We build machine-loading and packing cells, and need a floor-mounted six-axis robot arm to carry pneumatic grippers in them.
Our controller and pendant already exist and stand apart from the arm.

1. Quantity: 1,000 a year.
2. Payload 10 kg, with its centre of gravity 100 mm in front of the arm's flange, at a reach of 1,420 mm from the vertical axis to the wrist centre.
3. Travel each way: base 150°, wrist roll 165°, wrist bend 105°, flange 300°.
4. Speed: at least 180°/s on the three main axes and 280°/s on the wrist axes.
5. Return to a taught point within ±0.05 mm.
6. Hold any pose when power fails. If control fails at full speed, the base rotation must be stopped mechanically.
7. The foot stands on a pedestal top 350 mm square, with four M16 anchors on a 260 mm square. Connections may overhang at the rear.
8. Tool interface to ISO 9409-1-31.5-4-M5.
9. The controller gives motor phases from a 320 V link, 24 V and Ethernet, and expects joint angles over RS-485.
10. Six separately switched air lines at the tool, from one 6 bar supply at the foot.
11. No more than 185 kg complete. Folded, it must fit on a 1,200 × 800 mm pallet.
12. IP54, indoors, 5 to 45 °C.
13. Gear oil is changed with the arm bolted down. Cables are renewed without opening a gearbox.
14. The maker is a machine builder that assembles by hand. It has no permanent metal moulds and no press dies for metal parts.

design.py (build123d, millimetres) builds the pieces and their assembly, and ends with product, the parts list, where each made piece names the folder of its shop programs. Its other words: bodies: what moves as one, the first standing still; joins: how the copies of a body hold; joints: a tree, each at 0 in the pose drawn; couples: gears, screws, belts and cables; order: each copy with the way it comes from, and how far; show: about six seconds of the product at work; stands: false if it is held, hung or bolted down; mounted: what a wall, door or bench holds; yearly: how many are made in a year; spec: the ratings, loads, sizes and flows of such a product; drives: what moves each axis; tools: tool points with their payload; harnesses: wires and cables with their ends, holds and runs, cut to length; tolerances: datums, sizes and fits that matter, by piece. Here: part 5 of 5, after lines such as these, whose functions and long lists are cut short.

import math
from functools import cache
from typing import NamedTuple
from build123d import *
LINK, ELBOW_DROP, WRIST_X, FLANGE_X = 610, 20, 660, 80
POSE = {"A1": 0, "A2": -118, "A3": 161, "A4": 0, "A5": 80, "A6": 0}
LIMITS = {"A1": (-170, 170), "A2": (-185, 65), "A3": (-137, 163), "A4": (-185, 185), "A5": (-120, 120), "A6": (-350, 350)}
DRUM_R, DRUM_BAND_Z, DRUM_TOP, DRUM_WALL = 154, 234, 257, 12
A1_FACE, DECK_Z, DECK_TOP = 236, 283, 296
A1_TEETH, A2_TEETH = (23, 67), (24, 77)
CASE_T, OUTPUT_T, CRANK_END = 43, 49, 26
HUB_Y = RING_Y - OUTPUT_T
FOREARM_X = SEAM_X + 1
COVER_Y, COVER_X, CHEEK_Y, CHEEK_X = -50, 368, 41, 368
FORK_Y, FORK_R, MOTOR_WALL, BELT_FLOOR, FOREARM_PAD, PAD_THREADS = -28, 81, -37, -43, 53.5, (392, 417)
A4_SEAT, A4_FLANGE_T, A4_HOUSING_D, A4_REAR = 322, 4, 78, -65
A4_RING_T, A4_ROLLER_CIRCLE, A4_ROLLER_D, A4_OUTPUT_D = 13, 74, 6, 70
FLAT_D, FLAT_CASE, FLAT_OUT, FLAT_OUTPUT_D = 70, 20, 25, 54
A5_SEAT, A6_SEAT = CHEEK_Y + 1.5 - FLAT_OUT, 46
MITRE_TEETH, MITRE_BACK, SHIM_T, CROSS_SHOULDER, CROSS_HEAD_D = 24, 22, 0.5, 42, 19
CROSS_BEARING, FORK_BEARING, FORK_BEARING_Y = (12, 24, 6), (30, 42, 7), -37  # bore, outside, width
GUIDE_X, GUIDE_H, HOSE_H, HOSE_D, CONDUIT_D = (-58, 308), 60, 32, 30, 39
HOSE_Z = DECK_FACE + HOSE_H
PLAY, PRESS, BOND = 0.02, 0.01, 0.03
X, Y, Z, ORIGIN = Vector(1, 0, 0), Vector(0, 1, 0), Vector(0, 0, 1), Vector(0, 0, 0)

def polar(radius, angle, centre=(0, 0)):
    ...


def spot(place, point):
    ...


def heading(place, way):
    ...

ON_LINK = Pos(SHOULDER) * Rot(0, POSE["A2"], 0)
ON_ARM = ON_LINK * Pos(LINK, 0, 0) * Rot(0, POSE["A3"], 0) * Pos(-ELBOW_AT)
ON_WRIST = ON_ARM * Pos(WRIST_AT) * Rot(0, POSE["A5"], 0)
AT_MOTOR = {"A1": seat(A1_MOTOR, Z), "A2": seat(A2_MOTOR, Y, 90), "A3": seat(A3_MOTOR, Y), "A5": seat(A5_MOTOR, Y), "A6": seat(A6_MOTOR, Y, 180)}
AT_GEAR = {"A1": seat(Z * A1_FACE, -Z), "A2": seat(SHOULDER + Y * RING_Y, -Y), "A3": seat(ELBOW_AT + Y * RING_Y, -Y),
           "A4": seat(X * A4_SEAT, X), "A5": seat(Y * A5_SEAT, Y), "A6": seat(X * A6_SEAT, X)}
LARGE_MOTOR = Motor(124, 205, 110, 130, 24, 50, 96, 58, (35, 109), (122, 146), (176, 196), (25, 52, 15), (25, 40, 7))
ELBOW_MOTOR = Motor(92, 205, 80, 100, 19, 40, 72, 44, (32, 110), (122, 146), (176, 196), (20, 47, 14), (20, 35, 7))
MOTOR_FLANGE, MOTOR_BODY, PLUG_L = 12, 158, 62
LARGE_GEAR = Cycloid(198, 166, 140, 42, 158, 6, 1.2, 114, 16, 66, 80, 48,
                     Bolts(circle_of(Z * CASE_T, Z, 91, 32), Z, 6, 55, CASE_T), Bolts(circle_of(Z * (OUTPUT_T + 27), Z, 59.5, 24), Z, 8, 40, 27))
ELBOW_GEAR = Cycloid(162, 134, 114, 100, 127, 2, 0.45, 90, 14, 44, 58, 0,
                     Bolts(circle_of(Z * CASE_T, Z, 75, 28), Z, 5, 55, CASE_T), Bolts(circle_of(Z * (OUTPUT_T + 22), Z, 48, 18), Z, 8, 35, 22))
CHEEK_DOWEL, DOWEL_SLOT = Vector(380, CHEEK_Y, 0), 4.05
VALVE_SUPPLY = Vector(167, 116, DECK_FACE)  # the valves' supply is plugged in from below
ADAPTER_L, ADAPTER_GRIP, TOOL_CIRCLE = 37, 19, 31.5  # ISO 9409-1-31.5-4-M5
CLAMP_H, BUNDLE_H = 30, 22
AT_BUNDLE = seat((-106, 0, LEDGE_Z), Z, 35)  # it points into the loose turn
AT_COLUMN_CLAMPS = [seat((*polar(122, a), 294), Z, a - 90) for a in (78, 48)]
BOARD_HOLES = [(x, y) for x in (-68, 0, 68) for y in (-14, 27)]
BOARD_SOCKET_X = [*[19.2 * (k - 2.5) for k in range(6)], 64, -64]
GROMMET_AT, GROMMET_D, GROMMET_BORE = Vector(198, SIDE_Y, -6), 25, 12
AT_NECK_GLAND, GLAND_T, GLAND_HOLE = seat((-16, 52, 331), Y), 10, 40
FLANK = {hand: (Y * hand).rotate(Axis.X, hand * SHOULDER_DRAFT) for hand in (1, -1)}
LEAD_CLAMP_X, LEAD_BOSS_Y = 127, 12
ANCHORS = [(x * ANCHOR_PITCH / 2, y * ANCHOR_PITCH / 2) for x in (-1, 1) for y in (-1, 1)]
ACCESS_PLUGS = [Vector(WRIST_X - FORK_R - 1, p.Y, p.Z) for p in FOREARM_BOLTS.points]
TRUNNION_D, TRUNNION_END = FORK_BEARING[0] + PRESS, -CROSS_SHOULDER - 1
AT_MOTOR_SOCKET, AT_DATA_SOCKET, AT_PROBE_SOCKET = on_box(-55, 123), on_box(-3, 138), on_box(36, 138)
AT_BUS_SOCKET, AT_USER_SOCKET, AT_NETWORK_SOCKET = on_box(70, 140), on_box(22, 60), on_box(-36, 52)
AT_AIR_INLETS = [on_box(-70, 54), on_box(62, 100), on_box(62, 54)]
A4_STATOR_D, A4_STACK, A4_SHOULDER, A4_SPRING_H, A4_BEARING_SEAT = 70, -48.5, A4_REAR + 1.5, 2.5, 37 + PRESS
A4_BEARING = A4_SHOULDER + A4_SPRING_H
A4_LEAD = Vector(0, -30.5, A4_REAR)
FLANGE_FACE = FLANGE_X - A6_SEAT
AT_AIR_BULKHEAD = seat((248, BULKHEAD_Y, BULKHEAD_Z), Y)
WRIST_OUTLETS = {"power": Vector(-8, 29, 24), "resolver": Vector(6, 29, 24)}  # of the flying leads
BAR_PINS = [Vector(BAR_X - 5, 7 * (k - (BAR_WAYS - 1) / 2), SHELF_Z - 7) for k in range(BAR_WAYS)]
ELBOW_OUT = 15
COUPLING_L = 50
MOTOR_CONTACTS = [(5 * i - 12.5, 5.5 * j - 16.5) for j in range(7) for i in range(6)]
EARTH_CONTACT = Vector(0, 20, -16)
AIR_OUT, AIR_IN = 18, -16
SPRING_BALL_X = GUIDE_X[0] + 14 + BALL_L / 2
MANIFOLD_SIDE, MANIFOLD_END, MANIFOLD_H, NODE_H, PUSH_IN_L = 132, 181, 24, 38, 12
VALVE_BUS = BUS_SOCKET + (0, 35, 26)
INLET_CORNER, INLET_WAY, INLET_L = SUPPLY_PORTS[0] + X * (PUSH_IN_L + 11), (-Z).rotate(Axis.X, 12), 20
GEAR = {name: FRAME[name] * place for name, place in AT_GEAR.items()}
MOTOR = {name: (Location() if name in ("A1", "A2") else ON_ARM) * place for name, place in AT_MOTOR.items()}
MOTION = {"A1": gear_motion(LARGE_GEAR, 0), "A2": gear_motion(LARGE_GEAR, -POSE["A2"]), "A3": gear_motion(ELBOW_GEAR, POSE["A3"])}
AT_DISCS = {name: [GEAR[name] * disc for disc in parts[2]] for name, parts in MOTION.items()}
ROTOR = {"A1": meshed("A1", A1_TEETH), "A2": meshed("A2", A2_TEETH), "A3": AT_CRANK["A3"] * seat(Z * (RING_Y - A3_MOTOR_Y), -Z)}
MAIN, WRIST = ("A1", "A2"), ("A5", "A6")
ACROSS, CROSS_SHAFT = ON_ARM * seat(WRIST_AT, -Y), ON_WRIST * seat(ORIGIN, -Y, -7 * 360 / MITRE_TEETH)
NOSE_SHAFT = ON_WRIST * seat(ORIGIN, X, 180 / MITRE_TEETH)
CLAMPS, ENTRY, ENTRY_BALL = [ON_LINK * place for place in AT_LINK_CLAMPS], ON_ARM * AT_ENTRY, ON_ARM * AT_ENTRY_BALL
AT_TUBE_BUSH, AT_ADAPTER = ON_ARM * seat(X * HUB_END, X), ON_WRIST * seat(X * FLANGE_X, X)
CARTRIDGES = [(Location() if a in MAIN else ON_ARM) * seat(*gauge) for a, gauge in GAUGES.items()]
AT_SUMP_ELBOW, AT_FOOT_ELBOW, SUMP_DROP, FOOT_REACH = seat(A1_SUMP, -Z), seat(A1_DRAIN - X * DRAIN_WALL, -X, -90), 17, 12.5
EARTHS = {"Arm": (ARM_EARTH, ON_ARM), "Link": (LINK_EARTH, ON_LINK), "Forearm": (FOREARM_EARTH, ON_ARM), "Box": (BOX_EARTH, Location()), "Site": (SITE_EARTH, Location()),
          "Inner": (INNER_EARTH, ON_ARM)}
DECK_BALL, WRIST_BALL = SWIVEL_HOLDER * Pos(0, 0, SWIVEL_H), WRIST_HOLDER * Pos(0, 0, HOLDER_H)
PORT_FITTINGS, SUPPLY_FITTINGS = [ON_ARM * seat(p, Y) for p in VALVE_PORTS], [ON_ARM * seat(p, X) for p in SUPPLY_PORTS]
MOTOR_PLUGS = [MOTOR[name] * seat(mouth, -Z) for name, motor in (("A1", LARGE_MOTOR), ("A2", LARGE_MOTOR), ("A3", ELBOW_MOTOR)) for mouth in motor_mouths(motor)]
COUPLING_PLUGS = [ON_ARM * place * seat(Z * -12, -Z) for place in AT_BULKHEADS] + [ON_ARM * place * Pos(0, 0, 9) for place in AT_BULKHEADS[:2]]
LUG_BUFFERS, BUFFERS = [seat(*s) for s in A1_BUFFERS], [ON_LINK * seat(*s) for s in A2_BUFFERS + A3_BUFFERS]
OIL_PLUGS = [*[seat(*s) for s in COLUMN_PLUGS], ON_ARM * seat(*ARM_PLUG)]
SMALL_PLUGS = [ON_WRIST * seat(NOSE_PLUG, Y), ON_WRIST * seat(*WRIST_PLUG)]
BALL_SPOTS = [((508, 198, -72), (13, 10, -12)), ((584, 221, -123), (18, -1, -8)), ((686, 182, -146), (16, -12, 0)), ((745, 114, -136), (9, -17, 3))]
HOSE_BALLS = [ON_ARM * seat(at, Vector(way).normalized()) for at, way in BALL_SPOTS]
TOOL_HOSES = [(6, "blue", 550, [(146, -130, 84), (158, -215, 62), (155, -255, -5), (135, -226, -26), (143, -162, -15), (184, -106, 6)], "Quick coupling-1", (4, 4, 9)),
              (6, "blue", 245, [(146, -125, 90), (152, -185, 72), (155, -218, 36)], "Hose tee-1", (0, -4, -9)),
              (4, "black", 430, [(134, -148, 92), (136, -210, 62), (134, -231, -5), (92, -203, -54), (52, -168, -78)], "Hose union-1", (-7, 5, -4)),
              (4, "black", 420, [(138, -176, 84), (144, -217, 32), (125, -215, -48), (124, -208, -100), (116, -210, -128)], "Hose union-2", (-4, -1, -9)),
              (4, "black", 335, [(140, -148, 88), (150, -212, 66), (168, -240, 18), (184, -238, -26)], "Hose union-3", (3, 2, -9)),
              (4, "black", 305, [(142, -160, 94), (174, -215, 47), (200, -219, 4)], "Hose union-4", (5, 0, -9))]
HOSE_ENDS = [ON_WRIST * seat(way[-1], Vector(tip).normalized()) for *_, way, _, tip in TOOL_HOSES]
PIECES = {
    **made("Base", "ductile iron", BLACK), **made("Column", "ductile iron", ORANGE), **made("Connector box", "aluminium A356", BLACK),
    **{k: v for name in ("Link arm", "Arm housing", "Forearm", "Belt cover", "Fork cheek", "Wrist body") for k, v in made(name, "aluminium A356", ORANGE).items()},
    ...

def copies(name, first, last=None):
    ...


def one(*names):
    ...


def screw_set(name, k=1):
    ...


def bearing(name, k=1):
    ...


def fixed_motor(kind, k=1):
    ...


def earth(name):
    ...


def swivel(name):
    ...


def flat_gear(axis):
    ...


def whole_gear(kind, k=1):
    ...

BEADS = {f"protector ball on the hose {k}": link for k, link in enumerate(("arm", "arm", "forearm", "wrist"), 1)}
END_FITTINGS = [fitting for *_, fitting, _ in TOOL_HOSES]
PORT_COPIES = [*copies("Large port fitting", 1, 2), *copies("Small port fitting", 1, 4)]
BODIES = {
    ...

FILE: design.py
    "wrist": [*one("Wrist body", "A5 reducer case", "A6 reducer case", "A5 input bearing", "A6 input bearing", "Bearing spacer", "Nose bearing outer ring", "Fork bearing inner ring", "Stop pin"),
              *copies("Small plug", 1, 2), *copies("Small sealing ring", 1, 2),
              *copies("Cross bearing outer ring", 1, 2), *one("Bracket collar", "Wrist bracket", "Hose clip"), *swivel("Wrist"), *END_FITTINGS,
              *[c for name in ("A5 case", "A6 case", "Wrist holder") for c in screw_set(f"{name} screw")]],
    "flange": [*one("Tool flange", "A6 flexspline", "Tool adapter", "Tool dowel", "Pin bush"), *screw_set("Flange screw"), *screw_set("Tool screw")],
    **{name: [f"Protector ball-{k}"] for k, name in enumerate(BEADS, 1)},
    **{f"{a} crank": [f"Main reducer crank-{k}", f"{a} gear wheel-1", *screw_set("Gear wheel screw", k)] for k, a in enumerate(MAIN, 1)},
    **{f"{a} rotor": [f"Main motor rotor-{k}", f"{a} pinion-1", f"Pinion key-{k}", f"Pinion screw-{k}"] for k, a in enumerate(MAIN, 1)},
    "A3 crank": one("A3 reducer crank", "A3 motor rotor", "A3 key"),
    **{f"{a} disc {n}": [f"{kind} reducer disc-{2 * k + n}"] for a, kind, k in (("A1", "Main", 0), ("A2", "Main", 1), ("A3", "A3", 0)) for n in (1, 2)},
    "A4 rotor": [*one("A4 rotor shaft", "A4 wave generator", "A4 rotor", "A4 bearing inner ring", "A4 brake hub", "A4 brake disc", "A4 resolver rotor"), *copies("Set screw", 1, 2)],
    **{f"{a} rotor": [f"Wrist motor rotor-{k}", f"{a} motor pulley-1", f"Wrist motor key-{k}"] for k, a in enumerate(WRIST, 1)},
    "A5 input": [*one("A5 input shaft", "A5 wave generator", "A5 wrist pulley", "Pilot bearing inner ring"), *copies("Shaft key", 1, 2)],
    "A6 cross shaft": [*one("A6 hollow shaft", "A6 wrist pulley", "Mitre gear", "Mitre shim", "Pilot bearing outer ring"), *copies("Cross bearing inner ring", 1, 2), *copies("Shaft key", 3, 4)],
    "A6 input": [*one("A6 input shaft", "A6 wave generator", "Nose bearing inner ring"), "Mitre gear-2", "Mitre shim-2", *copies("Shaft key", 5, 6)],
}

AHEAD, ARM_UP, TOOL, TOOL_UP = heading(ON_ARM, X), heading(ON_ARM, Z), heading(ON_WRIST, X), heading(ON_WRIST, Z)
RATIO = {"A1": LARGE_GEAR.pins - 1, "A2": LARGE_GEAR.pins - 1, "A3": ELBOW_GEAR.pins - 1, "A4": 80, "A5": 100, "A6": 50}
CHAIN = ["base", "column", "link arm", "arm", "forearm", "wrist", "flange"]
UNFOLDED = {"after": {"A3": 90 - POSE["A3"]}}  # folded for transport, the wrist's hose holder stands too near the column to roll or bend
CYCLOIDS = (("A1", "column", -Z), ("A2", "column", Y), ("A3", "arm", -Y))


def hinge(name, on, place, axis, **more):
    return {"name": name, "type": "hinge", "on": on, "moves": name, "at": list(place.position), "axis": list(axis), **more}


JOINTS = [
    *[hinge(a, CHAIN[k], GEAR[a], axis, moves=CHAIN[k + 1], range=[limit - POSE[a] for limit in LIMITS[a]], **(UNFOLDED if a in ("A4", "A5") else {}))
      for k, (a, axis) in enumerate(zip(POSE, (Z, Y, Y, AHEAD, Y, TOOL)))],
    *[hinge(f"{a} crank", on, GEAR[a], axis) for a, on, axis in CYCLOIDS],
    *[hinge(f"{a} disc {n}", f"{a} crank", place, axis) for a, _, axis in CYCLOIDS for n, place in enumerate(AT_DISCS[a], 1)],
    *[hinge(f"{a} rotor", on, MOTOR[a], axis) for a, on, axis in CYCLOIDS[:2]],
    hinge("A4 rotor", "arm", GEAR["A4"], AHEAD), hinge("A5 input", "forearm", GEAR["A5"], Y), hinge("A5 rotor", "forearm", MOTOR["A5"], Y),
    hinge("A6 input", "wrist", GEAR["A6"], TOOL), hinge("A6 cross shaft", "wrist", CROSS_SHAFT * Pos(0, 0, 30), Y), hinge("A6 rotor", "forearm", MOTOR["A6"], Y),
    *[hinge(name, link, place, heading(place, Z), type="ball", slack=True) for (name, link), place in zip(BEADS.items(), HOSE_BALLS)],
]

COUPLES = [
    *[{"follows": f"{a} crank", "drive": a, "ratio": -RATIO[a], "between": [BODIES[f"{a} crank"][0], carrier], "unit": True}
      for a, carrier in (("A1", "Main reducer carrier-1"), ("A2", "Main reducer carrier-2"), ("A3", "A3 reducer carrier-1"))],
    *[{"follows": f"{a} disc {n}", "drive": f"{a} crank", "ratio": -1 - 1 / RATIO[a], "between": [*BODIES[f"{a} disc {n}"], BODIES[f"{a} crank"][0]], "unit": True} for a in MOTION for n in (1, 2)],
    *[{"follows": f"{a} rotor", "drive": f"{a} crank", "ratio": -teeth[1] / teeth[0], "between": one(f"{a} pinion", f"{a} gear wheel")} for a, teeth in zip(MAIN, (A1_TEETH, A2_TEETH))],
    {"follows": "A4 rotor", "drive": "A4", "ratio": -RATIO["A4"], "between": one("A4 wave generator", "A4 flexspline"), "unit": True},
    {"follows": "A5 input", "drive": "A5", "ratio": RATIO["A5"] + 1, "between": one("A5 wave generator", "A5 reducer case"), "unit": True},
    {"follows": "A5 rotor", "drive": "A5 input", "between": one("A5 motor pulley", "A5 wrist pulley"), "belt": "A5 belt-1"},
    {"follows": "A6 input", "drive": "A6", "ratio": -RATIO["A6"], "between": one("A6 wave generator", "A6 flexspline"), "unit": True},
    {"follows": "A6 cross shaft", "drive": "A6 input", "ratio": 1, "between": copies("Mitre gear", 1, 2)},
    {"follows": "A6 rotor", "drive": "A6 cross shaft", "between": one("A6 motor pulley", "A6 wrist pulley"), "belt": "A6 belt-1"},
]

JOINS = [
    *[[*one(a, b), "press"] for a, b in (("Tube shaft seal", "Column"), ("A4 bearing inner ring", "A4 rotor shaft"),
                                         ("Fork bearing inner ring", "Wrist body"), ("Nose bearing inner ring", "A6 input shaft"), ("Pilot bearing outer ring", "A6 hollow shaft"),
                                         ("Stop pin", "Wrist body"), ("Tool dowel", "Tool adapter"), ("Tube bush", "A4 cable tube"), ("Guide bush", "A4 cable tube"), ("Cheek dowel", "Forearm"))],
    *[[f"{a}-{k}", f"{b}-1", "press"] for k in (1, 2) for a, b in (("Cross bearing inner ring", "A6 hollow shaft"), ("Tube liner", "A1 cable tube"), ("A1 buffer", "Column"))],
    *[[rivet, casting, "press"] for first, casting in ((1, "Arm housing-1"), (5, "Link arm-1")) for rivet in copies("Plate rivet", first, first + 3)],
    # Retaining compound
    *[[part, seat, "glue"] for seat, parts in {
        "Wrist body-1": [*copies("Cross bearing outer ring", 1, 2), "Nose bearing outer ring-1"], "Forearm-1": one("A4 cable tube"), "A4 motor housing-1": one("A4 stator"),
        "A4 rotor shaft-1": one("A4 rotor", "A4 wave generator", "A4 brake hub", "A4 resolver rotor"), "Tool adapter-1": one("Pin bush"),
        "Wrist motor rotor-1": one("A5 motor pulley"), "Wrist motor rotor-2": one("A6 motor pulley"), "A5 input shaft-1": one("A5 wave generator", "A5 wrist pulley", "Pilot bearing inner ring"),
        "A6 hollow shaft-1": one("A6 wrist pulley", "Mitre gear"), "A6 input shaft-1": ["Mitre gear-2", "A6 wave generator-1"]}.items() for part in parts],
    *[[f"Motor plug-{2 * k + n}", motor, "press"] for k, motor in enumerate(("Main motor housing-1", "Main motor housing-2", "A3 motor housing-1")) for n in (1, 2)],
    ["Bus plug-1", "Valve terminal-1", "press"], ["Grommet-1", "Side plate-1", "snap"], ["Hose clip-1", "Wrist ball-1", "clamp"],
    *[[stem, f"Supply fitting-{k}", "press"] for k, stem in enumerate(("Inlet elbow-1", *copies("Silencer", 1, 2)), 1)],
]


def held_close(face, *seats, position=0.03, more=()):
    """Datum A is the face on which the piece seats, B its first register. Seats: a point on the axis, the diameter, and its band if that isn't H7."""
    return {"general": "ISO 2768-mK", "datums": [list(face), list(seats[0][0])],
            "features": [*[{"at": list(at), "d": d, "size": band[0] if band else "H7", "position": position, "ra": 1.6} for at, d, *band in seats],
                         *[{"at": list(at), "place": place} for at, place in more]]}


TOLERANCES = {
    "Base": held_close((DRUM_R - 6, 0, 0), (Z * (A1_FACE - OUTPUT_T + 1), LARGE_GEAR.output_d), position=0.05),
    "Column": held_close((0, 98, A1_FACE), *[fit for a in MAIN for fit in ((spot(AT_GEAR[a], Z * -4), LARGE_GEAR.spigot), (spot(AT_MOTOR[a], Z * -3), LARGE_MOTOR.spigot))], position=0.05),
    "Link arm": held_close((45, HUB_Y, 0), *[((x, HUB_Y + 1, 0), gear.output_d) for x, gear in ((0, LARGE_GEAR), (LINK, ELBOW_GEAR))], position=0.1),
    "Arm housing": held_close(spot(AT_GEAR["A3"], X * -80), (spot(AT_GEAR["A3"], Z * -4), ELBOW_GEAR.spigot), (spot(AT_MOTOR["A3"], Z * -3), ELBOW_MOTOR.spigot), (X * (A4_SEAT - 15), A4_HOUSING_D), position=0.06),
    "A4 motor housing": held_close((*polar(44, 11), 0), (Z * -12, 74), (Z * (A4_BEARING + 3), A4_BEARING_SEAT, "H6"), (Z * (A4_STACK + 5), A4_STATOR_D), more=[((17, 0, A4_SHOULDER), 0.1)]),
    "A4 rotor shaft": held_close((14, 0, -32.5), (Z * -28, 34 + BOND), (Z * (A4_BEARING + 3.5), 25 + PRESS, "js6"), position=0.025, more=[((13.4, 0, A4_BEARING + 7), 0.1)]),
    "Forearm": held_close((520, CHEEK_Y, 38), ((WRIST_X, FORK_Y - 5, 0), FORK_BEARING[1] + PLAY), (CHEEK_DOWEL - Y * 3, 4), (X * (FOREARM_X + 1), A4_OUTPUT_D), position=0.04),
    "Fork cheek": held_close((520, CHEEK_Y, 38), ((WRIST_X, CHEEK_Y + 1, 0), FLAT_OUTPUT_D), position=0.04,
                             more=[(CHEEK_DOWEL + (0, 3, hand * DOWEL_SLOT / 2), 0.025) for hand in (1, -1)]),
    "Wrist body": held_close((0, CHEEK_Y - 1, FLAT_D / 2 + 1.5), (Y * (A5_SEAT + 10), FLAT_D), (X * (A6_SEAT + 10), FLAT_D), (Y * (5 - CROSS_SHOULDER), CROSS_BEARING[1] + BOND),
                             (X * (MITRE_BACK + 4), 28 + BOND), (Y * (FORK_BEARING_Y + 3.5), TRUNNION_D, "js7")),
    "Tool adapter": held_close((15, 0, 0), (Z * -2, 19.98, "h7"), (Z * (ADAPTER_L - 3), 40, "h8"), (Z * (ADAPTER_L - 3), 20)),
    "Tool flange": held_close((15, 0, FLANGE_FACE), (Z * (FLANGE_FACE - 3), 20), ((0, TOOL_CIRCLE / 2, FLANGE_FACE - 3), 5), (Z * (FLANGE_FACE - 3), 40, "h8"), (Z * (FLAT_OUT - 1), 39.98, "h7")),
}


def put(names, way=None, travel=70):
    return {"put": [names] if isinstance(names, str) else names, **({"from": list(way), "travel": travel} if way else {})}


def in_turn(way, travel, *sets):
    return [put(names, way, travel) for names in sets]


def group(name, first, *steps):
    return {"group": name, "steps": [put(first), *steps]}


def along_axes(name, places):
    return [put(f"{name}-{k}", heading(place, Z), 14) for k, place in enumerate(places, 1)]


ORDER = [
    put("Base-1"),
    *[step for k, (a, way) in enumerate(zip(MAIN, (Z, Y)), 1) for step in (
        group(f"{a} gear", whole_gear("Main", k), *in_turn(way, 30, f"{a} gear wheel-1", screw_set("Gear wheel screw", k)), put(f"Main case O-ring-{k}", way), put(f"Output O-ring-{k}", -way)),
        group(f"{a} motor", [*fixed_motor("Main", k), f"Main motor rotor-{k}"], put(f"Pinion key-{k}", heading(ROTOR[a], X)), *in_turn(-way, 130, f"{a} pinion-1", f"Pinion screw-{k}", f"Main motor O-ring-{k}")))],
    group("column", "Column-1", *in_turn(-Z, 90, "Tube shaft seal-1", "@A1 gear", screw_set("Main case screw", 1)), *in_turn(-Y, 140, "@A2 gear", screw_set("Main case screw", 2)),
          *in_turn(Y, 40, one("Neck gland", "Neck gland insert"), screw_set("Neck gland screw")), put("Mastering cartridge-1", Z), put("Mastering cartridge-2", Y, 30),
          *[put(f"Saddle clamp-{k}", heading(place, Y), 110) for k, place in enumerate(AT_COLUMN_CLAMPS, 1)], put(copies("Saddle clamp screw", 1, 4), Z, 220),
          *along_axes("A1 buffer", LUG_BUFFERS), *along_axes("Oil sealing ring", OIL_PLUGS[:3]), *along_axes("Oil plug", OIL_PLUGS[:3])),
    put("Bundle clamp-1", -X), put(copies("Shoulder cap", 1, 2), Z), *[put(f"Flank screw-{k}", way, 20) for k, way in enumerate(FLANK.values(), 1)],
    put("Drain plug-1", X, 20), put("Drain elbow-1") | {"path": [list(X * -20), list(Z * -60)]}, put("@column", Z, 100),
    group("cable tube", "A1 cable tube-1", put("Tube liner-1", Z, 80), put("Tube liner-2", -Z, 80), put("Tube O-ring-1", Z, 150)),
    *in_turn(-Z, 310, screw_set("Main output screw", 1), "@cable tube", screw_set("Tube screw"), "Sump elbow-1", screw_set("Bundle clamp screw")),
    put("Earth bar-1") | {"path": [list(Z * -30), list(X * 60), list(Z * -140)]}, put(screw_set("Earth bar screw"), -Z, 180),
    *in_turn(Z, 210, "@A1 motor", screw_set("Main motor screw", 1)), *in_turn(Y, 210, "@A2 motor", screw_set("Main motor screw", 2)),
    group("link arm", "Link arm-1", *along_axes("Stop buffer", BUFFERS), *in_turn(Y, 20, "Type plate-1", copies("Plate rivet", 5, 8)),
          *in_turn(-Y, 70, copies("Thread cap", 1, 4), one("Conduit clamp", "Sliding clamp"), copies("Conduit clamp screw", 1, 4), *earth("Link"))),
    *in_turn(-Y, 120, "@link arm", screw_set("Main output screw", 2)),

    group("A4 rotor", "A4 rotor shaft-1", *in_turn(-AHEAD, 70, "A4 rotor-1", bearing("A4"))),
    group("A4 housing", "A4 motor housing-1", *in_turn(AHEAD, 80, "A4 wave spring-1", "A4 stator-1")),
    group("A4 drive", one("A4 reducer case", "A4 crossed rollers", "A4 flexspline", "A4 wave generator"), put("@A4 rotor", -AHEAD), put("Set screw-1", Y), put("Set screw-2", ARM_UP),
          *in_turn(-AHEAD, 110, "@A4 housing", one("A4 brake", "A4 brake disc", "A4 brake hub"), one("A4 resolver", "A4 resolver rotor"), screw_set("A4 brake screw"))),
    group("A3 motor", [*fixed_motor("A3"), "A3 motor rotor-1"], put("A3 key-1", heading(ROTOR["A3"], X)), put("A3 motor O-ring-1", -Y)),
    group("arm", "Arm housing-1", *in_turn(-Y, 90, "A3 case O-ring-1", whole_gear("A3"), screw_set("A3 case screw"), "Output O-ring-3"),
          *in_turn(Y, 210, "Oil sealing ring-4", "Oil plug-4", "@A3 motor", screw_set("A3 motor screw")), *in_turn(AHEAD, 130, "@A4 drive", screw_set("A4 case screw")),
          put("Mastering cartridge-3", Y, 20), put("Mastering cartridge-4", -AHEAD, 20), *in_turn(-Y, 20, "Side O-ring-1", "Rating plate-1", copies("Plate rivet", 1, 4))),
    put("@arm", Y), put(screw_set("A3 output screw"), -Y),

    group("forearm", "Forearm-1", put("A4 cable tube-1", -AHEAD), put("Tube bush-1") | {"path": [list(AHEAD * 25), list(Y * 70)]}, put("Cheek dowel-1", Y, 60), *in_turn(-Y, 30, *earth("Forearm"))),
    *in_turn(AHEAD, 260, "@forearm", screw_set("A4 output screw")), put(copies("Access plug", 1, len(ACCESS_PLUGS)), AHEAD, 30),
    put("Guide bush-1") | {"path": [list(AHEAD * -20), list(Y * -80)]}, put("Lead clamp-1") | {"path": [list(Y * -6), list(AHEAD * 30), list(Y * -80)]},
    *in_turn(-Y, 100, screw_set("Lead clamp screw"), *earth("Inner")),
    *[step for k, a in enumerate(WRIST, 1) for step in (
        group(f"{a} motor", [*fixed_motor("Wrist", k), f"Wrist motor rotor-{k}"], put(f"Wrist motor key-{k}", heading(MOTOR[a], X), 10)), put(f"@{a} motor", Y, 120))],
    *in_turn(-Y, 25, copies("Wrist motor washer", 1, 8), copies("Wrist motor screw", 1, 8)),
    group("cross shaft", "A6 hollow shaft-1", put(bearing("Pilot"), -Y), *in_turn(Y, 40, bearing("Cross", 2), "Bearing spacer-1", bearing("Cross"), "Mitre shim-1"),
          put(copies("Shaft key", 3, 4), heading(CROSS_SHAFT, X), 10), put("Mitre gear-1", Y, 40)),
    group("A5 gear", "A5 input shaft-1", put("Shaft key-1", AHEAD, 10), put(flat_gear("A5"), Y)),
    group("nose shaft", "A6 input shaft-1", *in_turn(-TOOL, 40, bearing("Nose"), "Mitre shim-2"), put(copies("Shaft key", 5, 6), heading(NOSE_SHAFT, X), 10), put("Mitre gear-2", -TOOL, 40)),
    group("adapter", "Tool adapter-1", put("Tool dowel-1", -TOOL, 20)),
    group("wrist bracket", "Wrist bracket-1", put(swivel("Wrist"), TOOL_UP), put(screw_set("Wrist holder screw"), -TOOL_UP, 20), put("Hose clip-1", heading(WRIST_BALL, X), 25)),
    # The mitre gears' backlash is tried before the reducers go in, and set by their shims
    group("wrist", "Wrist body-1", *in_turn(-Y, 30, "Stop pin-1", bearing("Fork")), put("@cross shaft", Y, 110), put("@nose shaft", TOOL, 80), *in_turn(Y, 110, "@A5 gear", screw_set("A5 case screw")),
          *in_turn(TOOL, 80, flat_gear("A6"), "Tool flange-1", screw_set("Flange screw"), "Bracket collar-1", "@wrist bracket", screw_set("A6 case screw")),
          *along_axes("Small sealing ring", SMALL_PLUGS), *along_axes("Small plug", SMALL_PLUGS), *in_turn(TOOL, 100, "@adapter", screw_set("Tool screw"), "Pin bush-1")),
    # The cheek is bedded on flange sealant, which is not drawn
    put("@wrist", Y, 130), *in_turn(Y, 40, "Fork cheek-1", screw_set("A5 output screw"), screw_set("Cheek screw")), put("Mastering cartridge-5", heading(CARTRIDGES[-1], Z), 35),
    put(one("A6 wrist pulley", "A6 motor pulley"), -Y, 30), put("A6 belt-1") | {"in_place": "wound"}, put("Shaft key-2", AHEAD, 10),
    put(one("A5 wrist pulley", "A5 motor pulley"), -Y, 30), put("A5 belt-1") | {"in_place": "wound"},
    *in_turn(-Y, 25, "Cover O-ring-1", "Belt cover-1", screw_set("Cover screw")),

    group("connector plate", "Connector plate-1", put([*copies("Bulkhead coupling", 1, 3), "Air fitting-2"], Y), put([*copies("Coupling nut", 1, 3), "Air fitting nut-1"], -Y), put("Coupling cap-1", Y)),
    *in_turn(-ARM_UP, 50, "@connector plate", screw_set("Connector plate screw")),
    group("valves", "Valve plate-1", *in_turn(ARM_UP, 90, "Valve terminal-1", screw_set("Valve terminal screw")), put(copies("Valve terminal nut", 1, 4), -ARM_UP),
          put(PORT_COPIES, Y, 20), *in_turn(AHEAD, 20, copies("Supply fitting", 1, 3), "Inlet elbow-1", copies("Silencer", 1, 2))),
    *in_turn(ARM_UP, 90, "Hose plate-1", screw_set("Hose plate screw"), "@valves", screw_set("Valve plate screw"), "Bus plug-1",
             "Hose guide-1", screw_set("Hose guide screw", 1), swivel("Swivel"), screw_set("Swivel holder screw")),
    *in_turn(AHEAD, 30, "Spring seat ball-1", "Return spring-1", "Hose guide-2"), put(screw_set("Hose guide screw", 2), ARM_UP, 90),
    # The balls are closed round the hose once it is laid, and plugs and end fittings come with their lines; here they are put first
    put(copies("Protector ball", 1, 4), Y), put(END_FITTINGS[1:], -Y), put(END_FITTINGS[0], X),
    *along_axes("Motor plug", MOTOR_PLUGS), *along_axes("Coupling plug", COUPLING_PLUGS),
    *in_turn(-X, 40, copies("Standoff", 1, len(BOARD_HOLES)), "Resolver board-1", screw_set("Board screw"), "Box gasket-1", copies("Box washer", 1, 5)),
    # The plugs for A4 to A6 are passed through the side plate, and mated, before it is screwed on
    group("side plate", "Side plate-1", put("Grommet-1", -Y)),
    group("conduit bracket", "Conduit bracket-1", *in_turn(ARM_UP, 20, *earth("Arm"))),
    *in_turn(-Y, 20, "@side plate", screw_set("Side plate screw"), "@conduit bracket", screw_set("Conduit bracket screw")),
    put(one("Conduit holder", "Conduit ball"), -Y), put(screw_set("Conduit holder screw"), ARM_UP, 20),
    group("box", "Connector box-1", put([*one("Motor socket", "Data socket", "Mastering socket", "Bus socket", "Supply socket", "Network socket", "Air fitting"), *copies("Spare air fitting", 1, 2)], -X),
          put([*screw_set("Motor socket screw"), *copies("Data socket screw", 1, 4)], -X), *in_turn(X, 70, *earth("Box"))),
    *in_turn(-X, 80, "@box", screw_set("Box screw")), put("Cable hood-1", Vector(polar(1, 135)), 90), put(screw_set("Hood screw"), Z, 14),
    *in_turn(-Z, 30, "Base O-ring-1", "Base cover-1", screw_set("Base cover screw")),
    *[put(f"Anchor {part}-{k}") | {"path": [list(Z * 60), list(Y * y)]} for part in ("washer", "screw") for k, (_, y) in enumerate(ANCHORS, 1)],
    *in_turn(FLANK[1], 60, *earth("Site")),
]

# ======== Wiring
# The controller's cabinet holds the mains fuse, the six current-limited inverters, the brake outputs, the fused 24 V supplies and the stop circuit,
# which cuts inverters and brake outputs. It stands apart from the arm, with the pendant and the floor cables, and is left out
# Motor socket: for each axis three phases from a 320 V DC link (A1, A2 8.5 A; A3 4.2 A; A4 1.2 A; A5, A6 0.8 A) and its brake's 24 V (0.8, 0.5 and 0.3 A).
# Its leading earth contact feeds the earth bar in the base, and the bar every motor, the link arm, the connector box and, by the conduit bracket, the arm housing; this feeds the forearm.
# Data socket: 24 V, 0.3 A and RS-485 to the resolver board, which makes 5 V and 3.3 V, and reads each resolver and winding sensor through screened pairs.
# The screens end on the board, whose plated holes and brass standoffs earth them to the base.
# Supply socket: 24 V, 1 A; bus socket: Ethernet; air fitting: 6 bar. All three pass the couplings under the arm to the valve terminal.
# Network socket: Ethernet for a tool, as far as the capped coupling under the arm.
# Every harness is finished on the bench. Plug pairs part them behind the connector box, behind the side plate and under the belt cover,
# so that the box comes off and the leads through A4 are renewed on their own. The box's leads let it stand 120 mm off the base

PHASES = {1: ("1.5 mm2", 8.5, 0.8), 2: ("1.5 mm2", 8.5, 0.8), 3: ("0.75 mm2", 4.2, 0.5), 4: ("0.25 mm2", 1.2, 0.3), 5: ("0.25 mm2", 0.8, 0.3), 6: ("0.25 mm2", 0.8, 0.3)}
DATA_NETS, PROBE_NETS = ["+24V_IN", "GND", "RS485_A", "RS485_B"], ["+5V", "GND", "PROBE_A", "PROBE_B"]
CORE_COLOURS = ("white", "brown", "green", "yellow", "grey", "pink", "blue", "red", "black", "black")
BUS_CABLE = {"kind": "Cat5e screened torsion robot cable green", "d": 6,
             "cores": [[net, str(pin), str(pin), colour, 0.05] for pin, (net, colour) in enumerate((("TD+", "yellow"), ("RD+", "white"), ("TD-", "orange"), ("RD-", "blue")), 1)]}
NETWORK_CABLE = {**BUS_CABLE, "cores": [[net, jack, *rest] for (net, _, *rest), jack in zip(BUS_CABLE["cores"], "1326")]}  # RJ45: TD on 1 and 2, RD on 3 and 6
SUPPLY_CABLE = {"kind": "4x0.34 torsion robot cable grey", "d": 5.2,
                "cores": [[net, str(pin), str(pin), colour, 0.5] for pin, (net, colour) in enumerate((("+24V_NODE", "brown"), ("+24V_VALVES", "white"), ("GND_NODE", "blue"), ("GND_VALVES", "black")), 1)]}
AIR_HOSE, OIL_HOSE, EARTH_WIRE = {"kind": "PU hose 8x6 blue", "d": 8}, {"kind": "oil-resistant PA hose 6x4 black", "d": 6}, "{} mm2 flex green-yellow"
FIXED = Location()
# The motors' M23 inserts are the standard 5 + PE: 1 U, 2 V, the leading earth contact in the third place, 4 and 5 the brake, 6 W. The small motors' plugs follow them
POWER_PINS, FED = ("U", "V", "PE", "BRAKE", "BRAKE_0V", "W"), ("U", "V", "W", "BRAKE", "BRAKE_0V")
# The plug pairs behind the motor socket: housing, where it lies, and the axis and core on each pin
BOX_PAIRS = {"large": ("Mega-Fit 2x3", (-176, 14, 116), [(k, role) for k in (1, 2) for role in FED[:3]]),
             "middle": ("Mini-Fit 2x5", (-176, 14, 99), [*[(3, role) for role in FED[:3]], *[(k, role) for k in (1, 2, 3) for role in FED[3:]]]),
             "small": ("Micro-Fit 2x8", (-176, 14, 84), [(k, role) for k in (4, 5, 6) for role in FED])}
BOX_PIN = {core: f"{name}.{pin}" for name, (*_, cores) in BOX_PAIRS.items() for pin, core in enumerate(cores, 1)}
SMALL_PLUG = {"power": "Micro-Fit 2x3", "resolver": "DF11 2x5"}
# The wrist's plug pairs, behind the side plate and under the belt cover
ARM_PAIRS = {("power", 5): (154, -27, -18), ("resolver", 5): (154, -27, -6), ("resolver", 6): (154, -27, 6), ("power", 6): (154, -27, 18)}
FOREARM_PAIRS = {("power", 5): (422, -14, -18), ("resolver", 5): (407, -14, -20), ("resolver", 6): (407, -14, 20), ("power", 6): (422, -14, 18)}


def resolver_nets(k):
    return ["EXC_P", "EXC_N", f"SIN{k}_P", f"SIN{k}_N", f"COS{k}_P", f"COS{k}_N", f"TEMP{k}", "GND", "SCREEN", "SCREEN"]


def resolver_cables(k, start, stop, single_pairs=False):
    """The drain wires of the sine's and the cosine's screen take pins 9 and 10. Through A4 each pair runs on its own, which bears the twist."""
    cores = {pin: [net, str(pin), str(pin), colour, 0.02] for pin, (net, colour) in enumerate(zip(resolver_nets(k), CORE_COLOURS), 1)}
    plain, screened = "2x0.08 twisted pair, PTFE, torsion robot cable", "2x0.08 screened twisted pair with drain wire, PTFE, torsion robot cable"
    lines = ([(plain, 1.7, (1, 2)), (screened, 2.3, (3, 4, 9)), (screened, 2.3, (5, 6, 10)), (plain, 1.7, (7, 8))] if single_pairs else
             [("8x0.08 torsion robot cable, screened twisted pairs with drain wires", 4.5, cores)])
    return [{"kind": kind, "d": d, "from": start, "to": stop, "cores": [cores[pin] for pin in pins]} for kind, d, pins in lines]


def end(on, by, place, at=ORIGIN, out=Z, **more):
    return {"on": on, "by": by, "at": list(spot(place, at)), "out": list(heading(place, out)), "row": list(heading(place, X if abs(out.X) < 0.5 else Z)), **more}


def hold(place, at, along=X, **by):
    return {**by, "at": list(spot(place, at)), "along": list(heading(place, Vector(along).normalized()))}


def via(place, *points):
    return [list(spot(place, p)) for p in points]


def covered(cover, *way):
    return {"via": list(way), "cover": cover}


def motor_wire(k, role, start, stop):
    size, amps, brake = PHASES[k]
    wire, load = ((f"{size} PTFE 600 V green-yellow", 0) if role == "PE" else ("0.25 mm2 PTFE 600 V black", brake) if role in FED[3:] else (f"{size} PTFE 600 V black", amps))
    return [role if role in ("PE", "BRAKE_0V") else f"{role}{k}", start, stop, wire, load]


def pair(by, body, place, at, out, mates, row=Y, **more):
    """One half of a plug pair."""
    return {"by": by, "body": body, "at": list(spot(place, at)), "out": list(heading(place, out)), "row": list(heading(place, row)), "mates": mates, **more}


def bar_end(*ways):
    return end("Earth bar-1", "ferrule", FIXED, sum((BAR_PINS[k - 1] for k in ways), ORIGIN) / len(ways), -X, pins={str(k): list(BAR_PINS[k - 1]) for k in ways})


def earth_ring(name, out, **more):
    bolts, frame = EARTHS[name]
    return end(f"{name} earth screw-1", "ring M4", frame, bolts.points[0], out, row=list(heading(frame, bolts.way)), **more)


def jumper(name, first, second, cable, length, points, **more):
    return {"name": name, "ends": {"a": first, "b": second}, "runs": [["a", length, *points, "b"]], "cables": [{**cable, "from": "a", "to": "b"}], **more}


def board_lead(name, place, ref, nets, length, points):
    return {"name": f"{name} lead", "after": "Box gasket-1", "ends": {"board": {"board": "Resolver board-1", "ref": ref, "keyed": "numbered sleeves"}, "socket": end(f"{name} socket-1", "solder", place, Z * -12, -Z, pitch=2.5)},
            "runs": [covered("twisted", "board", length, *via(FIXED, *points), "socket")],
            "wires": [[net, f"board.{pin}", f"socket.{pin}", f"AWG26 {colour}", 0.3 if pin < 3 else 0.05] for pin, (net, colour) in enumerate(zip(nets, ("red", "black", "white", "green")), 1)]}


def box_plugs(other, out):
    return {name: pair(by, "base", FIXED, at, out, f"{other}.{name}", X) for name, (by, at, _) in BOX_PAIRS.items()}


def supply_plug(other, out):
    return pair("Micro-Fit 2x2", "base", FIXED, (-146, 64, 90), out, f"{other}.supply")


def a4_plugs(other, out):
    return {name: pair(f"Micro-Fit 2x{columns}", "arm", ON_ARM, at, out, f"{other}.{name}", X, keyed="numbered sleeves") for name, columns, at in (("power4", 3, (200, 6, -30)), ("resolver4", 5, (156, 16, 30)))}


def wrist_plugs(other, out):
    return {f"{kind}{k}": pair(SMALL_PLUG[kind], "arm", ON_ARM, at, out, f"{other}.{kind}{k}", keyed="numbered sleeves") for (kind, k), at in ARM_PAIRS.items()}


def motor_plug(kind, k, other, out):
    return {f"motor {kind}{k}": pair(SMALL_PLUG[kind], "forearm", ON_ARM, FOREARM_PAIRS[kind, k], out, f"{other}.motor {kind}{k}", X, keyed="numbered sleeves")}


def flying_lead(kind, k, length, *points):
    """A wrist motor comes with these."""
    plug = f"motor {kind}{k}"
    return {"name": f"A{k} {kind} lead", "after": "Wrist motor screw-1",
            "ends": {**motor_plug(kind, k, "Wrist leads", -Y), "motor": end(f"Wrist motor housing-{k - 4}", "lead", MOTOR[f"A{k}"], WRIST_OUTLETS[kind], pitch=1.1)},
            "runs": [[plug, length, *via(ON_ARM, *points), "motor"]],
            **({"wires": [motor_wire(k, role, f"{plug}.{pin}", f"motor.{pin}") for pin, role in enumerate(POWER_PINS, 1)]} if kind == "power" else {"cables": resolver_cables(k, plug, "motor", True)})}

BOX_LEADS = {
    "name": "Box leads", "after": "Box earth screw-1",
    "ends": {**box_plugs("Cable set", -Y),
             "motors": end("Motor socket-1", "ferrule", AT_MOTOR_SOCKET, Z * -16, -Z, pins={str(k): list(spot(AT_MOTOR_SOCKET, (x, y, -16))) for k, (x, y) in enumerate(MOTOR_CONTACTS[:30], 1)})},
    "runs": [["motors", length, name] for name, length in zip(BOX_PAIRS, (70, 80, 90))],
    "wires": [motor_wire(k, role, f"motors.{5 * k - 4 + n}", BOX_PIN[k, role]) for k in PHASES for n, role in enumerate(FED)],
}

A4_CORES = {"U": "stator.1", "V": "stator.2", "W": "stator.3", "PE": "stator.4", "BRAKE": "brake.1", "BRAKE_0V": "brake.2"}
A4_LEADS = {
    "name": "A4 leads", "after": "A4 case screw-1",
    "ends": {**a4_plugs("Cable set", Y), **{name: end("A4 stator-1", "lead", GEAR["A4"], A4_LEAD + (0, y, -2), -Z, pitch=1.1) for name, y in (("stator", -0.6), ("sensor", 0.9))},
             "brake": end("A4 brake-1", "lead", GEAR["A4"] * Rot(0, 0, -30), (27, 0, A4_REAR - 14), X, pitch=1.5),
             "resolver": end("A4 resolver-1", "lead", GEAR["A4"] * Rot(0, 0, -30), (0, 23, A4_REAR - 34), -Z, pitch=1.1)},
    "runs": [["power4", 70, "stator"], ["power4", 60, "brake"], covered("twisted", "resolver4", 85, "resolver"), covered("twisted", "resolver4", 145, *via(ON_ARM, (222, 34, -8)), "sensor")],
    "wires": [*[motor_wire(4, role, f"power4.{pin}", A4_CORES[role]) for pin, role in enumerate(POWER_PINS, 1)],
              *[[net, f"resolver4.{pin}", f"sensor.{pin - 6}" if pin in (7, 8) else f"resolver.{pin - 2 * (pin > 8)}", f"AWG28 PTFE {colour}", 0.02]
                for pin, (net, colour) in enumerate(zip(resolver_nets(4), CORE_COLOURS), 1)]],
}

# The leads through A4 are single fine-stranded wires and pairs, greased and left loose. Both clamps hold them on the axis, 260 mm apart, so they only twist:
# 185 degrees are 710 a metre, and the thickest, 2.3 across, bears 780
WRIST_LEADS = {
    "name": "Wrist leads", "after": "Wrist motor screw-1",
    "ends": {**wrist_plugs("Cable set", -X), "inner earth": earth_ring("Inner", -X), "forearm earth": earth_ring("Forearm", X),
             **{name: half for kind, k in FOREARM_PAIRS for name, half in motor_plug(kind, k, f"A{k} {kind} lead", Y).items()}},
    "holds": {"clamp": hold(ON_ARM, X * LEAD_CLAMP_X, by="Lead clamp-1"), "bush": hold(AT_TUBE_BUSH, Z * -4, Z, by="Tube bush-1")},
    "runs": [*[[f"{kind}{k}", 88, *via(ON_ARM, (122, -27, 0.7 * z), (104, -13, 0.4 * z)), "clamp"] for (kind, k), (*_, z) in ARM_PAIRS.items()],
             ["inner earth", 115, *via(ON_ARM, (156, 20, -26), (126, 18, -26), (106, 8, -10)), "clamp"],
             ["clamp", 262, *via(ON_ARM, (222, 0, 0), (285, 0, 0), (348, 0, 0)), "bush"],
             *[["bush", 115 if kind == "resolver" else 90, *via(ON_ARM, (x - 4, 12, 0.3 * z), (x, 20, 0.8 * z)), f"motor {kind}{k}"] for (kind, k), (x, _, z) in FOREARM_PAIRS.items()],
             ["bush", 85, *via(ON_ARM, (416, -10, 0), (418, -32, 0)), "forearm earth"]],
    "wires": [*[motor_wire(k, role, f"power{k}.{pin}", f"motor power{k}.{pin}") for k in (5, 6) for pin, role in enumerate(POWER_PINS, 1)],
              ["PE", "inner earth.1", "forearm earth.1", "1.5 mm2 PTFE green-yellow"]],
    "cables": [cable for k in (5, 6) for cable in resolver_cables(k, f"resolver{k}", f"motor resolver{k}", True)],
}

A3_LOOP = [(85, -256, -11), (145, -310, 95), (205, -322, 164), (260, -312, 180), (285, -264, 138)]
CABLE_SET = {
    "name": "Cable set", "after": "Box gasket-1",
    "ends": {
        **box_plugs("Box leads", Y), "supply": supply_plug("Supply lead", Z),
        **{f"board{k}": {"board": "Resolver board-1", "ref": f"J{k}", "keyed": "numbered sleeves"} for k in PHASES},
        "bus": end("Bus socket-1", "M12 4", AT_BUS_SOCKET, Z * -12, -Z, exit=list(-Z)), "network": end("Network socket-1", "RJ45", AT_NETWORK_SOCKET, Z * -12, -Z),
        "air": end("Air fitting-1", "fitting", AT_AIR_INLETS[0], Z * AIR_IN, -Z),
        "bar": bar_end(*range(1, 9)), "link earth": earth_ring("Link", -X), "arm earth": earth_ring("Arm", X, after="Conduit holder screw-1"),
        **{f"{kind}{k}": end(motor, f"M23 {pins}", MOTOR_PLUGS[2 * k - 2 + n], Z * PLUG_L, drawn=f"Motor plug-{2 * k - 1 + n}", keyed="by length")
           for k, motor in enumerate(("Main motor housing-1", "Main motor housing-2", "A3 motor housing-1"), 1) for n, (kind, pins) in enumerate((("power", 6), ("resolver", 12)))},
        **a4_plugs("A4 leads", -Y), **wrist_plugs("Wrist leads", X),
        **{name: end(f"Bulkhead coupling-{k}", "M23 6", COUPLING_PLUGS[k - 1], Z * COUPLING_L, drawn=f"Coupling plug-{k}", keyed="coded inserts")
           for k, name in enumerate(("arm bus", "arm supply", "arm network"), 1)},
        "arm air": end("Air fitting-2", "fitting", ON_ARM * AT_AIR_BULKHEAD, Z * AIR_IN, -Z),
    },
    "holds": {
        "base": hold(AT_BUNDLE, Z * BUNDLE_H, by="Bundle clamp-1"), "belly": hold(ON_ARM, (90, -26, -85), (-4, 8, -3)), "entry": hold(ON_ARM, GROMMET_AT - Y, (-2, 10, 0), by="Grommet-1", after="@side plate"),
        **{f"column{k}": hold(place, Z * CLAMP_H, by=f"Saddle clamp-{k}") for k, place in enumerate(AT_COLUMN_CLAMPS, 1)},
        "link": hold(CLAMPS[0], Z * CLAMP_H, by="Conduit clamp-1"), "arm": hold(ENTRY_BALL, ORIGIN, by="Conduit ball-1", after="Conduit holder screw-1"),
        "neck": hold(AT_NECK_GLAND, Z * GLAND_T / 2, Z, by="Neck gland insert-1"),
    },
    "runs": [
        *[[name, 155, *via(FIXED, (-166, 48, z), (-144, 42, z - 6), (-140, 0, 0.5 * z + 30)), "base"] for name, (_, (*_, z), _) in BOX_PAIRS.items()],
        *[[f"board{k}", 146 - round(0.2 * x), *via(FIXED, (-160, -0.8 * x, 112), (-146, -0.25 * x - 18, 76)), "base"] for k, x in zip(PHASES, BOARD_SOCKET_X)],
        ["bus", 255, *via(FIXED, (-172, 66, 72), (-178, 36, 46), (-182, -6, 58), (-154, -28, 64)), "base"], ["supply", 180, *via(FIXED, (-144, 48, 126), (-148, 16, 110), (-146, -14, 76)), "base"],
        ["air", 225, *via(FIXED, (-160, -70, 78), (-150, -58, 122), (-150, -26, 104)), "base"],
        ["network", 260, *via(FIXED, (-146, -44, 56), (-124, -52, 86), (-150, -48, 114), (-180, -42, 90), (-156, -32, 64)), "base"], ["bar", 135, *via(FIXED, (-124, -8, 140), (-134, -16, 96)), "base"],
        # Through A1 the lines are greased and lie loose, so that each twists on its own; liners round both mouths of the tube. A turn under the shelf
        # takes half of the motion and leaves 80 degrees of twist, 110 a metre; the thickest line, 8 across, bears 225
        ["base", 729, *via(FIXED, (-62, 13, 60), (-50, -40, 58), (-5, -66, 50), (40, -34, 55), (51, 20, 61), (17, 61, 70), (-31, 74, 80), (-47, 37, 96), (-28, 8, 120),
                           (-5, 0, 148), (0, 0, 170), (0, 0, 230), (1, -3, 292), (-10, 16, 326)), "neck"],
        covered("sleeve", "neck", 205, *via(FIXED, (-26, 84, 328), (-54, 86, 326), (-84, 76, 340), (-102, 64, 385)), "power1"), ["neck", 190, *via(FIXED, (-28, 84, 330), (-56, 82, 336), (-70, 68, 385)), "resolver1"],
        covered("sleeve", "neck", 200, *via(FIXED, (-26, 82, 334), (-44, 76, 348), (-38, 70, 405), (-28, 95, 436)), "power2"), ["neck", 210, *via(FIXED, (-28, 84, 330), (-52, 78, 346), (-46, 86, 388), (-32, 118, 404)), "resolver2"],
        covered("sleeve", "neck", 95, *via(FIXED, (-14, 88, 328), (-2, 112, 324)), "column1"),
        covered("conduit 29", "column1", 65, "column2", 588, *via(FIXED, (138, 24, 316), (158, -50, 305), (158, -140, 308), (142, -210, 355), (116, -222, 470)), "link"),
        covered("conduit 25", "link", 1004, *via(ON_LINK, (315, -224, -2)), *via(CLAMPS[1], Z * CLAMP_H), *via(ON_ARM, *A3_LOOP), "arm"),
        ["link", 90, *via(ON_LINK, (200, -200, 24)), "link earth"],
        ["arm", 150, *via(ON_ARM, (198, -72, 6), (220, -68, 16), (232, -68, 38), (218, -75, 55)), "arm earth"],
        ["arm", 172, *via(ON_ARM, (198, -72, -18), (222, -62, -40), (245, -52, -74), (248, -22, -88)), "arm air"], ["arm", 148, *via(ON_ARM, (194, -74, -28), (204, -76, -70)), "arm network"],
        ["arm", 145, *via(ON_ARM, (186, -74, -24), (172, -74, -68)), "arm supply"], ["arm", 168, *via(ON_ARM, (178, -72, -16), (134, -74, -60)), "arm bus"],
        covered("sleeve", "arm", 178, *via(ON_ARM, (170, -68, -16), (134, -60, -58), (104, -46, -76)), "belly"),
        covered("sleeve", "belly", 165, *via(ON_ARM, (66, 12, -102), (15, 38, -108)), "power3"), ["belly", 140, *via(ON_ARM, (76, 18, -94), (45, 50, -94)), "resolver3"],
        covered("sleeve", "arm", 60, "entry"), ["entry", 70, *via(ON_ARM, (196, -30, -24)), "power4"], ["entry", 95, *via(ON_ARM, (180, -26, 24)), "resolver4"],
        *[["entry", 56, f"{kind}{k}"] for kind, k in ARM_PAIRS],
    ],
    "wires": [*[motor_wire(k, role, BOX_PIN.get((k, role), f"bar.{k}"), f"power{k}.{pin}") for k in PHASES for pin, role in enumerate(POWER_PINS, 1)],
              *[["PE", f"bar.{way}", f"{link} earth.1", EARTH_WIRE.format(2.5)] for way, link in ((7, "link"), (8, "arm"))]],
    "cables": [*[cable for k in PHASES for cable in resolver_cables(k, f"board{k}", f"resolver{k}")],
               *[{**cable, "from": name, "to": f"arm {name}"} for name, cable in (("bus", BUS_CABLE), ("supply", SUPPLY_CABLE), ("network", NETWORK_CABLE), ("air", AIR_HOSE))]],
}

EARTH_LEADS = {
    "name": "Earth leads", "after": "Box gasket-1",
    "ends": {"bar": bar_end(9, 10), "earth contact": end("Motor socket-1", "ferrule", AT_MOTOR_SOCKET, EARTH_CONTACT, -Z), "box": earth_ring("Box", Y)},
    "runs": [["bar", 235, *via(FIXED, (-126, 26, 132), (-130, 10, 96), (-140, -24, 92), (-152, -52, 126)), "earth contact"],
             ["bar", 230, *via(FIXED, (-126, 40, 134), (-130, 62, 104), (-158, 68, 74), (-184, 46, 84)), "box"]],
    "wires": [["PE", "earth contact.1", "bar.9", EARTH_WIRE.format(4)], ["PE", "bar.10", "box.1", EARTH_WIRE.format(2.5)]],
}

HOSE_WAY = [(369, 8, 97), (434, 72, 47), (469, 145, -18), *[at for at, _ in BALL_SPOTS[:2]], (635, 209, -140), *[at for at, _ in BALL_SPOTS[2:]]]
TOOL_SET = {
    "name": "Tool hoses",
    "ends": {**{f"valve{k}": end(fitting, "fitting", place, Z * PUSH_IN_L) for k, (fitting, place) in enumerate(zip(PORT_COPIES, PORT_FITTINGS))},
             **{f"tip{k}": end(fitting, "fitting", place, ORIGIN, -Z) for k, (fitting, place) in enumerate(zip(END_FITTINGS, HOSE_ENDS))}},
    "holds": {"deck": hold(DECK_BALL, ORIGIN, by="Swivel ball-1"), "wrist": hold(WRIST_BALL, ORIGIN, by="Wrist ball-1"), "fan": hold(ON_ARM, (45, 200, 106)),
              "spring": hold(ON_ARM, (SPRING_BALL_X, 0, HOSE_Z), by="Spring seat ball-1")},
    "runs": [*[[f"valve{k}", 76 + 10 * k, "fan"] for k in range(len(TOOL_HOSES))], covered("ties", "fan", 108, "deck"),
             covered("conduit 22", "deck", 300, *via(ON_ARM, (-130, 135, 108), (-148, 80, 107), (-120, 18, HOSE_Z)), "spring", 1100,
                     *via(ON_ARM, (120, 0, HOSE_Z), (GUIDE_X[1], 0, HOSE_Z), *HOSE_WAY), "wrist"),
             *[["wrist", length, *via(ON_WRIST, *way[:-1]), f"tip{k}"] for k, (_, _, length, way, *_) in enumerate(TOOL_HOSES)]],
    "cables": [{"kind": f"PU hose {d}x{d - 1.5 - 0.5 * (d > 4):g} {colour}", "d": d, "from": f"valve{k}", "to": f"tip{k}"} for k, (d, colour, *_) in enumerate(TOOL_HOSES)],
}

HARNESSES = [
    CABLE_SET, BOX_LEADS, EARTH_LEADS, A4_LEADS, WRIST_LEADS,
    flying_lead("power", 5, 85, (430, -32, -30), (440, -8, -37)), flying_lead("resolver", 5, 105, (420, -32, -32), (445, -4, -38)),
    flying_lead("power", 6, 170, (430, -32, 30), (470, -14, 34), (520, 2, 33)), flying_lead("resolver", 6, 170, (420, -32, 32), (470, -6, 35), (505, 2, 33)),
    {"name": "Supply lead", "after": "Box earth screw-1", "ends": {"socket": end("Supply socket-1", "screw", AT_USER_SOCKET, Z * -12, -Z, pitch=2), "supply": supply_plug("Cable set", -Z)},
     "runs": [["socket", 95, *via(FIXED, (-166, 32, 54), (-150, 56, 56)), "supply"]], "cables": [{**SUPPLY_CABLE, "from": "socket", "to": "supply"}]},
    jumper("Oil drain", end("Sump elbow-1", "fitting", AT_SUMP_ELBOW, (ELBOW_OUT, 0, SUMP_DROP), X), end("Drain elbow-1", "fitting", AT_FOOT_ELBOW, (ELBOW_OUT, 0, FOOT_REACH), X),
           OIL_HOSE, 160, via(FIXED, (90, 0, 140), (120, 0, 110)), after="Sump elbow-1"),
    board_lead("Data", AT_DATA_SOCKET, "J7", DATA_NETS, 175, [(-164, -66, 110), (-166, -44, 84), (-168, -18, 110)]),
    board_lead("Mastering", AT_PROBE_SOCKET, "J8", PROBE_NETS, 170, [(-158, 68, 105), (-160, 52, 80), (-164, 36, 108)]),
    jumper("Valve bus", end("Bulkhead coupling-1", "M23 6", COUPLING_PLUGS[3], Z * COUPLING_L, drawn="Coupling plug-4", keyed="coded inserts"),
           end("Valve terminal-1", "M12 4", ON_ARM, VALVE_BUS, Y, drawn="Bus plug-1", keyed="D-coded"), BUS_CABLE, 290, via(ON_ARM, (122, 130, -68), (136, 148, 10), (158, 147, 72), (164, 140, 118))),
    jumper("Valve supply", end("Bulkhead coupling-2", "M23 6", COUPLING_PLUGS[4], Z * COUPLING_L, drawn="Coupling plug-5", keyed="coded inserts"),
           end("Valve terminal-1", "M12 4", ON_ARM, VALVE_SUPPLY, -Z, keyed="A-coded"), SUPPLY_CABLE, 160, via(ON_ARM, (168, 122, -72), (168, 124, -24))),
    jumper("Valve air", end("Air fitting-2", "fitting", ON_ARM * AT_AIR_BULKHEAD, Z * AIR_OUT), end("Inlet elbow-1", "fitting", ON_ARM, INLET_CORNER + INLET_WAY * INLET_L, INLET_WAY),
           AIR_HOSE, 218, via(ON_ARM, (244, 92, -72), (218, 118, 0))),
    jumper("Air stub", end("Air fitting-1", "fitting", AT_AIR_INLETS[0], Z * AIR_OUT), {"by": "open", "at": list(spot(AT_AIR_INLETS[0], (0, -18, AIR_OUT + 46))), "out": [0.8, 0, 0.6]}, AIR_HOSE, 51, []),
    {"name": "Site earth", "ends": {"stud": earth_ring("Site", -X), "site": {"by": "open", "at": [-170, 218, 6], "out": [0, -1, 0.3]}},
     "runs": [["stud", 130, *via(FIXED, (-168, 134, 38), (-170, 176, 22)), "site"]], "wires": [["PE", "stud.1", "site.1", EARTH_WIRE.format(4)]]},
    TOOL_SET,
]

product = {
    "name": "Six-axis industrial robot arm",
    "yearly": 1000,
    "pieces": PIECES,
    "bodies": BODIES,
    "joins": JOINS,
    "joints": JOINTS,
    "couples": COUPLES,
    "drives": [
        {"joint": "A1", "by": ["Main motor stator-1", "Main motor rotor-1"], "rated": 540, "peak": 1000, "speed": 220, "brake": True},
        {"joint": "A2", "by": ["Main motor stator-2", "Main motor rotor-2"], "rated": 600, "peak": 1400, "speed": 210, "brake": True},
        {"joint": "A3", "by": one("A3 motor stator", "A3 motor rotor"), "rated": 230, "peak": 450, "speed": 270, "brake": True},
        {"joint": "A4", "by": one("A4 stator", "A4 rotor"), "rated": 34, "peak": 50, "speed": 381, "brake": True},
        {"joint": "A5", "by": ["Wrist motor stator-1", "Wrist motor rotor-1"], "rated": 28, "peak": 50, "speed": 311, "brake": True},
        {"joint": "A6", "by": ["Wrist motor stator-2", "Wrist motor rotor-2"], "rated": 17, "peak": 25, "speed": 492, "brake": True, "with": "A5"},
    ],
    "tools": [{"on": "Tool flange-1", "at": list(spot(ON_WRIST, X * FLANGE_X)), "payload_kg": 10}],
    "harnesses": HARNESSES,
    "tolerances": TOLERANCES,
    "order": ORDER,
    "show": [
        {"move": {"A1": -35, "A2": 38, "A3": -66, "A4": 0, "A5": -8, "A6": 0}, "seconds": 1.2},
        {"move": {"A2": 72, "A3": -72, "A5": -33, "A6": -25}, "seconds": 0.9},
        {"move": {"A1": 40, "A2": 26, "A3": -100, "A4": -35, "A5": -50, "A6": 0}, "seconds": 1.3},
        {"move": {"A1": 140, "A2": 66, "A3": -80, "A4": 15, "A5": -20, "A6": 30}, "seconds": 1.4},
        {"move": {"A1": 0, "A2": 0, "A3": 0, "A4": 0, "A5": 0, "A6": 0}, "seconds": 1.6},
    ],
    "stands": False,
    "mounted": ["Base-1", *copies("Anchor screw", 1, 4)],
    # IP54 holds with all sockets plugged or capped; base, arm and forearm have sealed covers, and the cables leave neck and arm by sealed entries
    "spec": {"grams": 164000, "ip": 54, "watts": 2000, "celsius": [5, 45], "mates": [["Tool flange-1", "PCD 31.5"], ["Tool adapter-1", "PCD 31.5"], ["Base-1", "holes 260"]]},
}
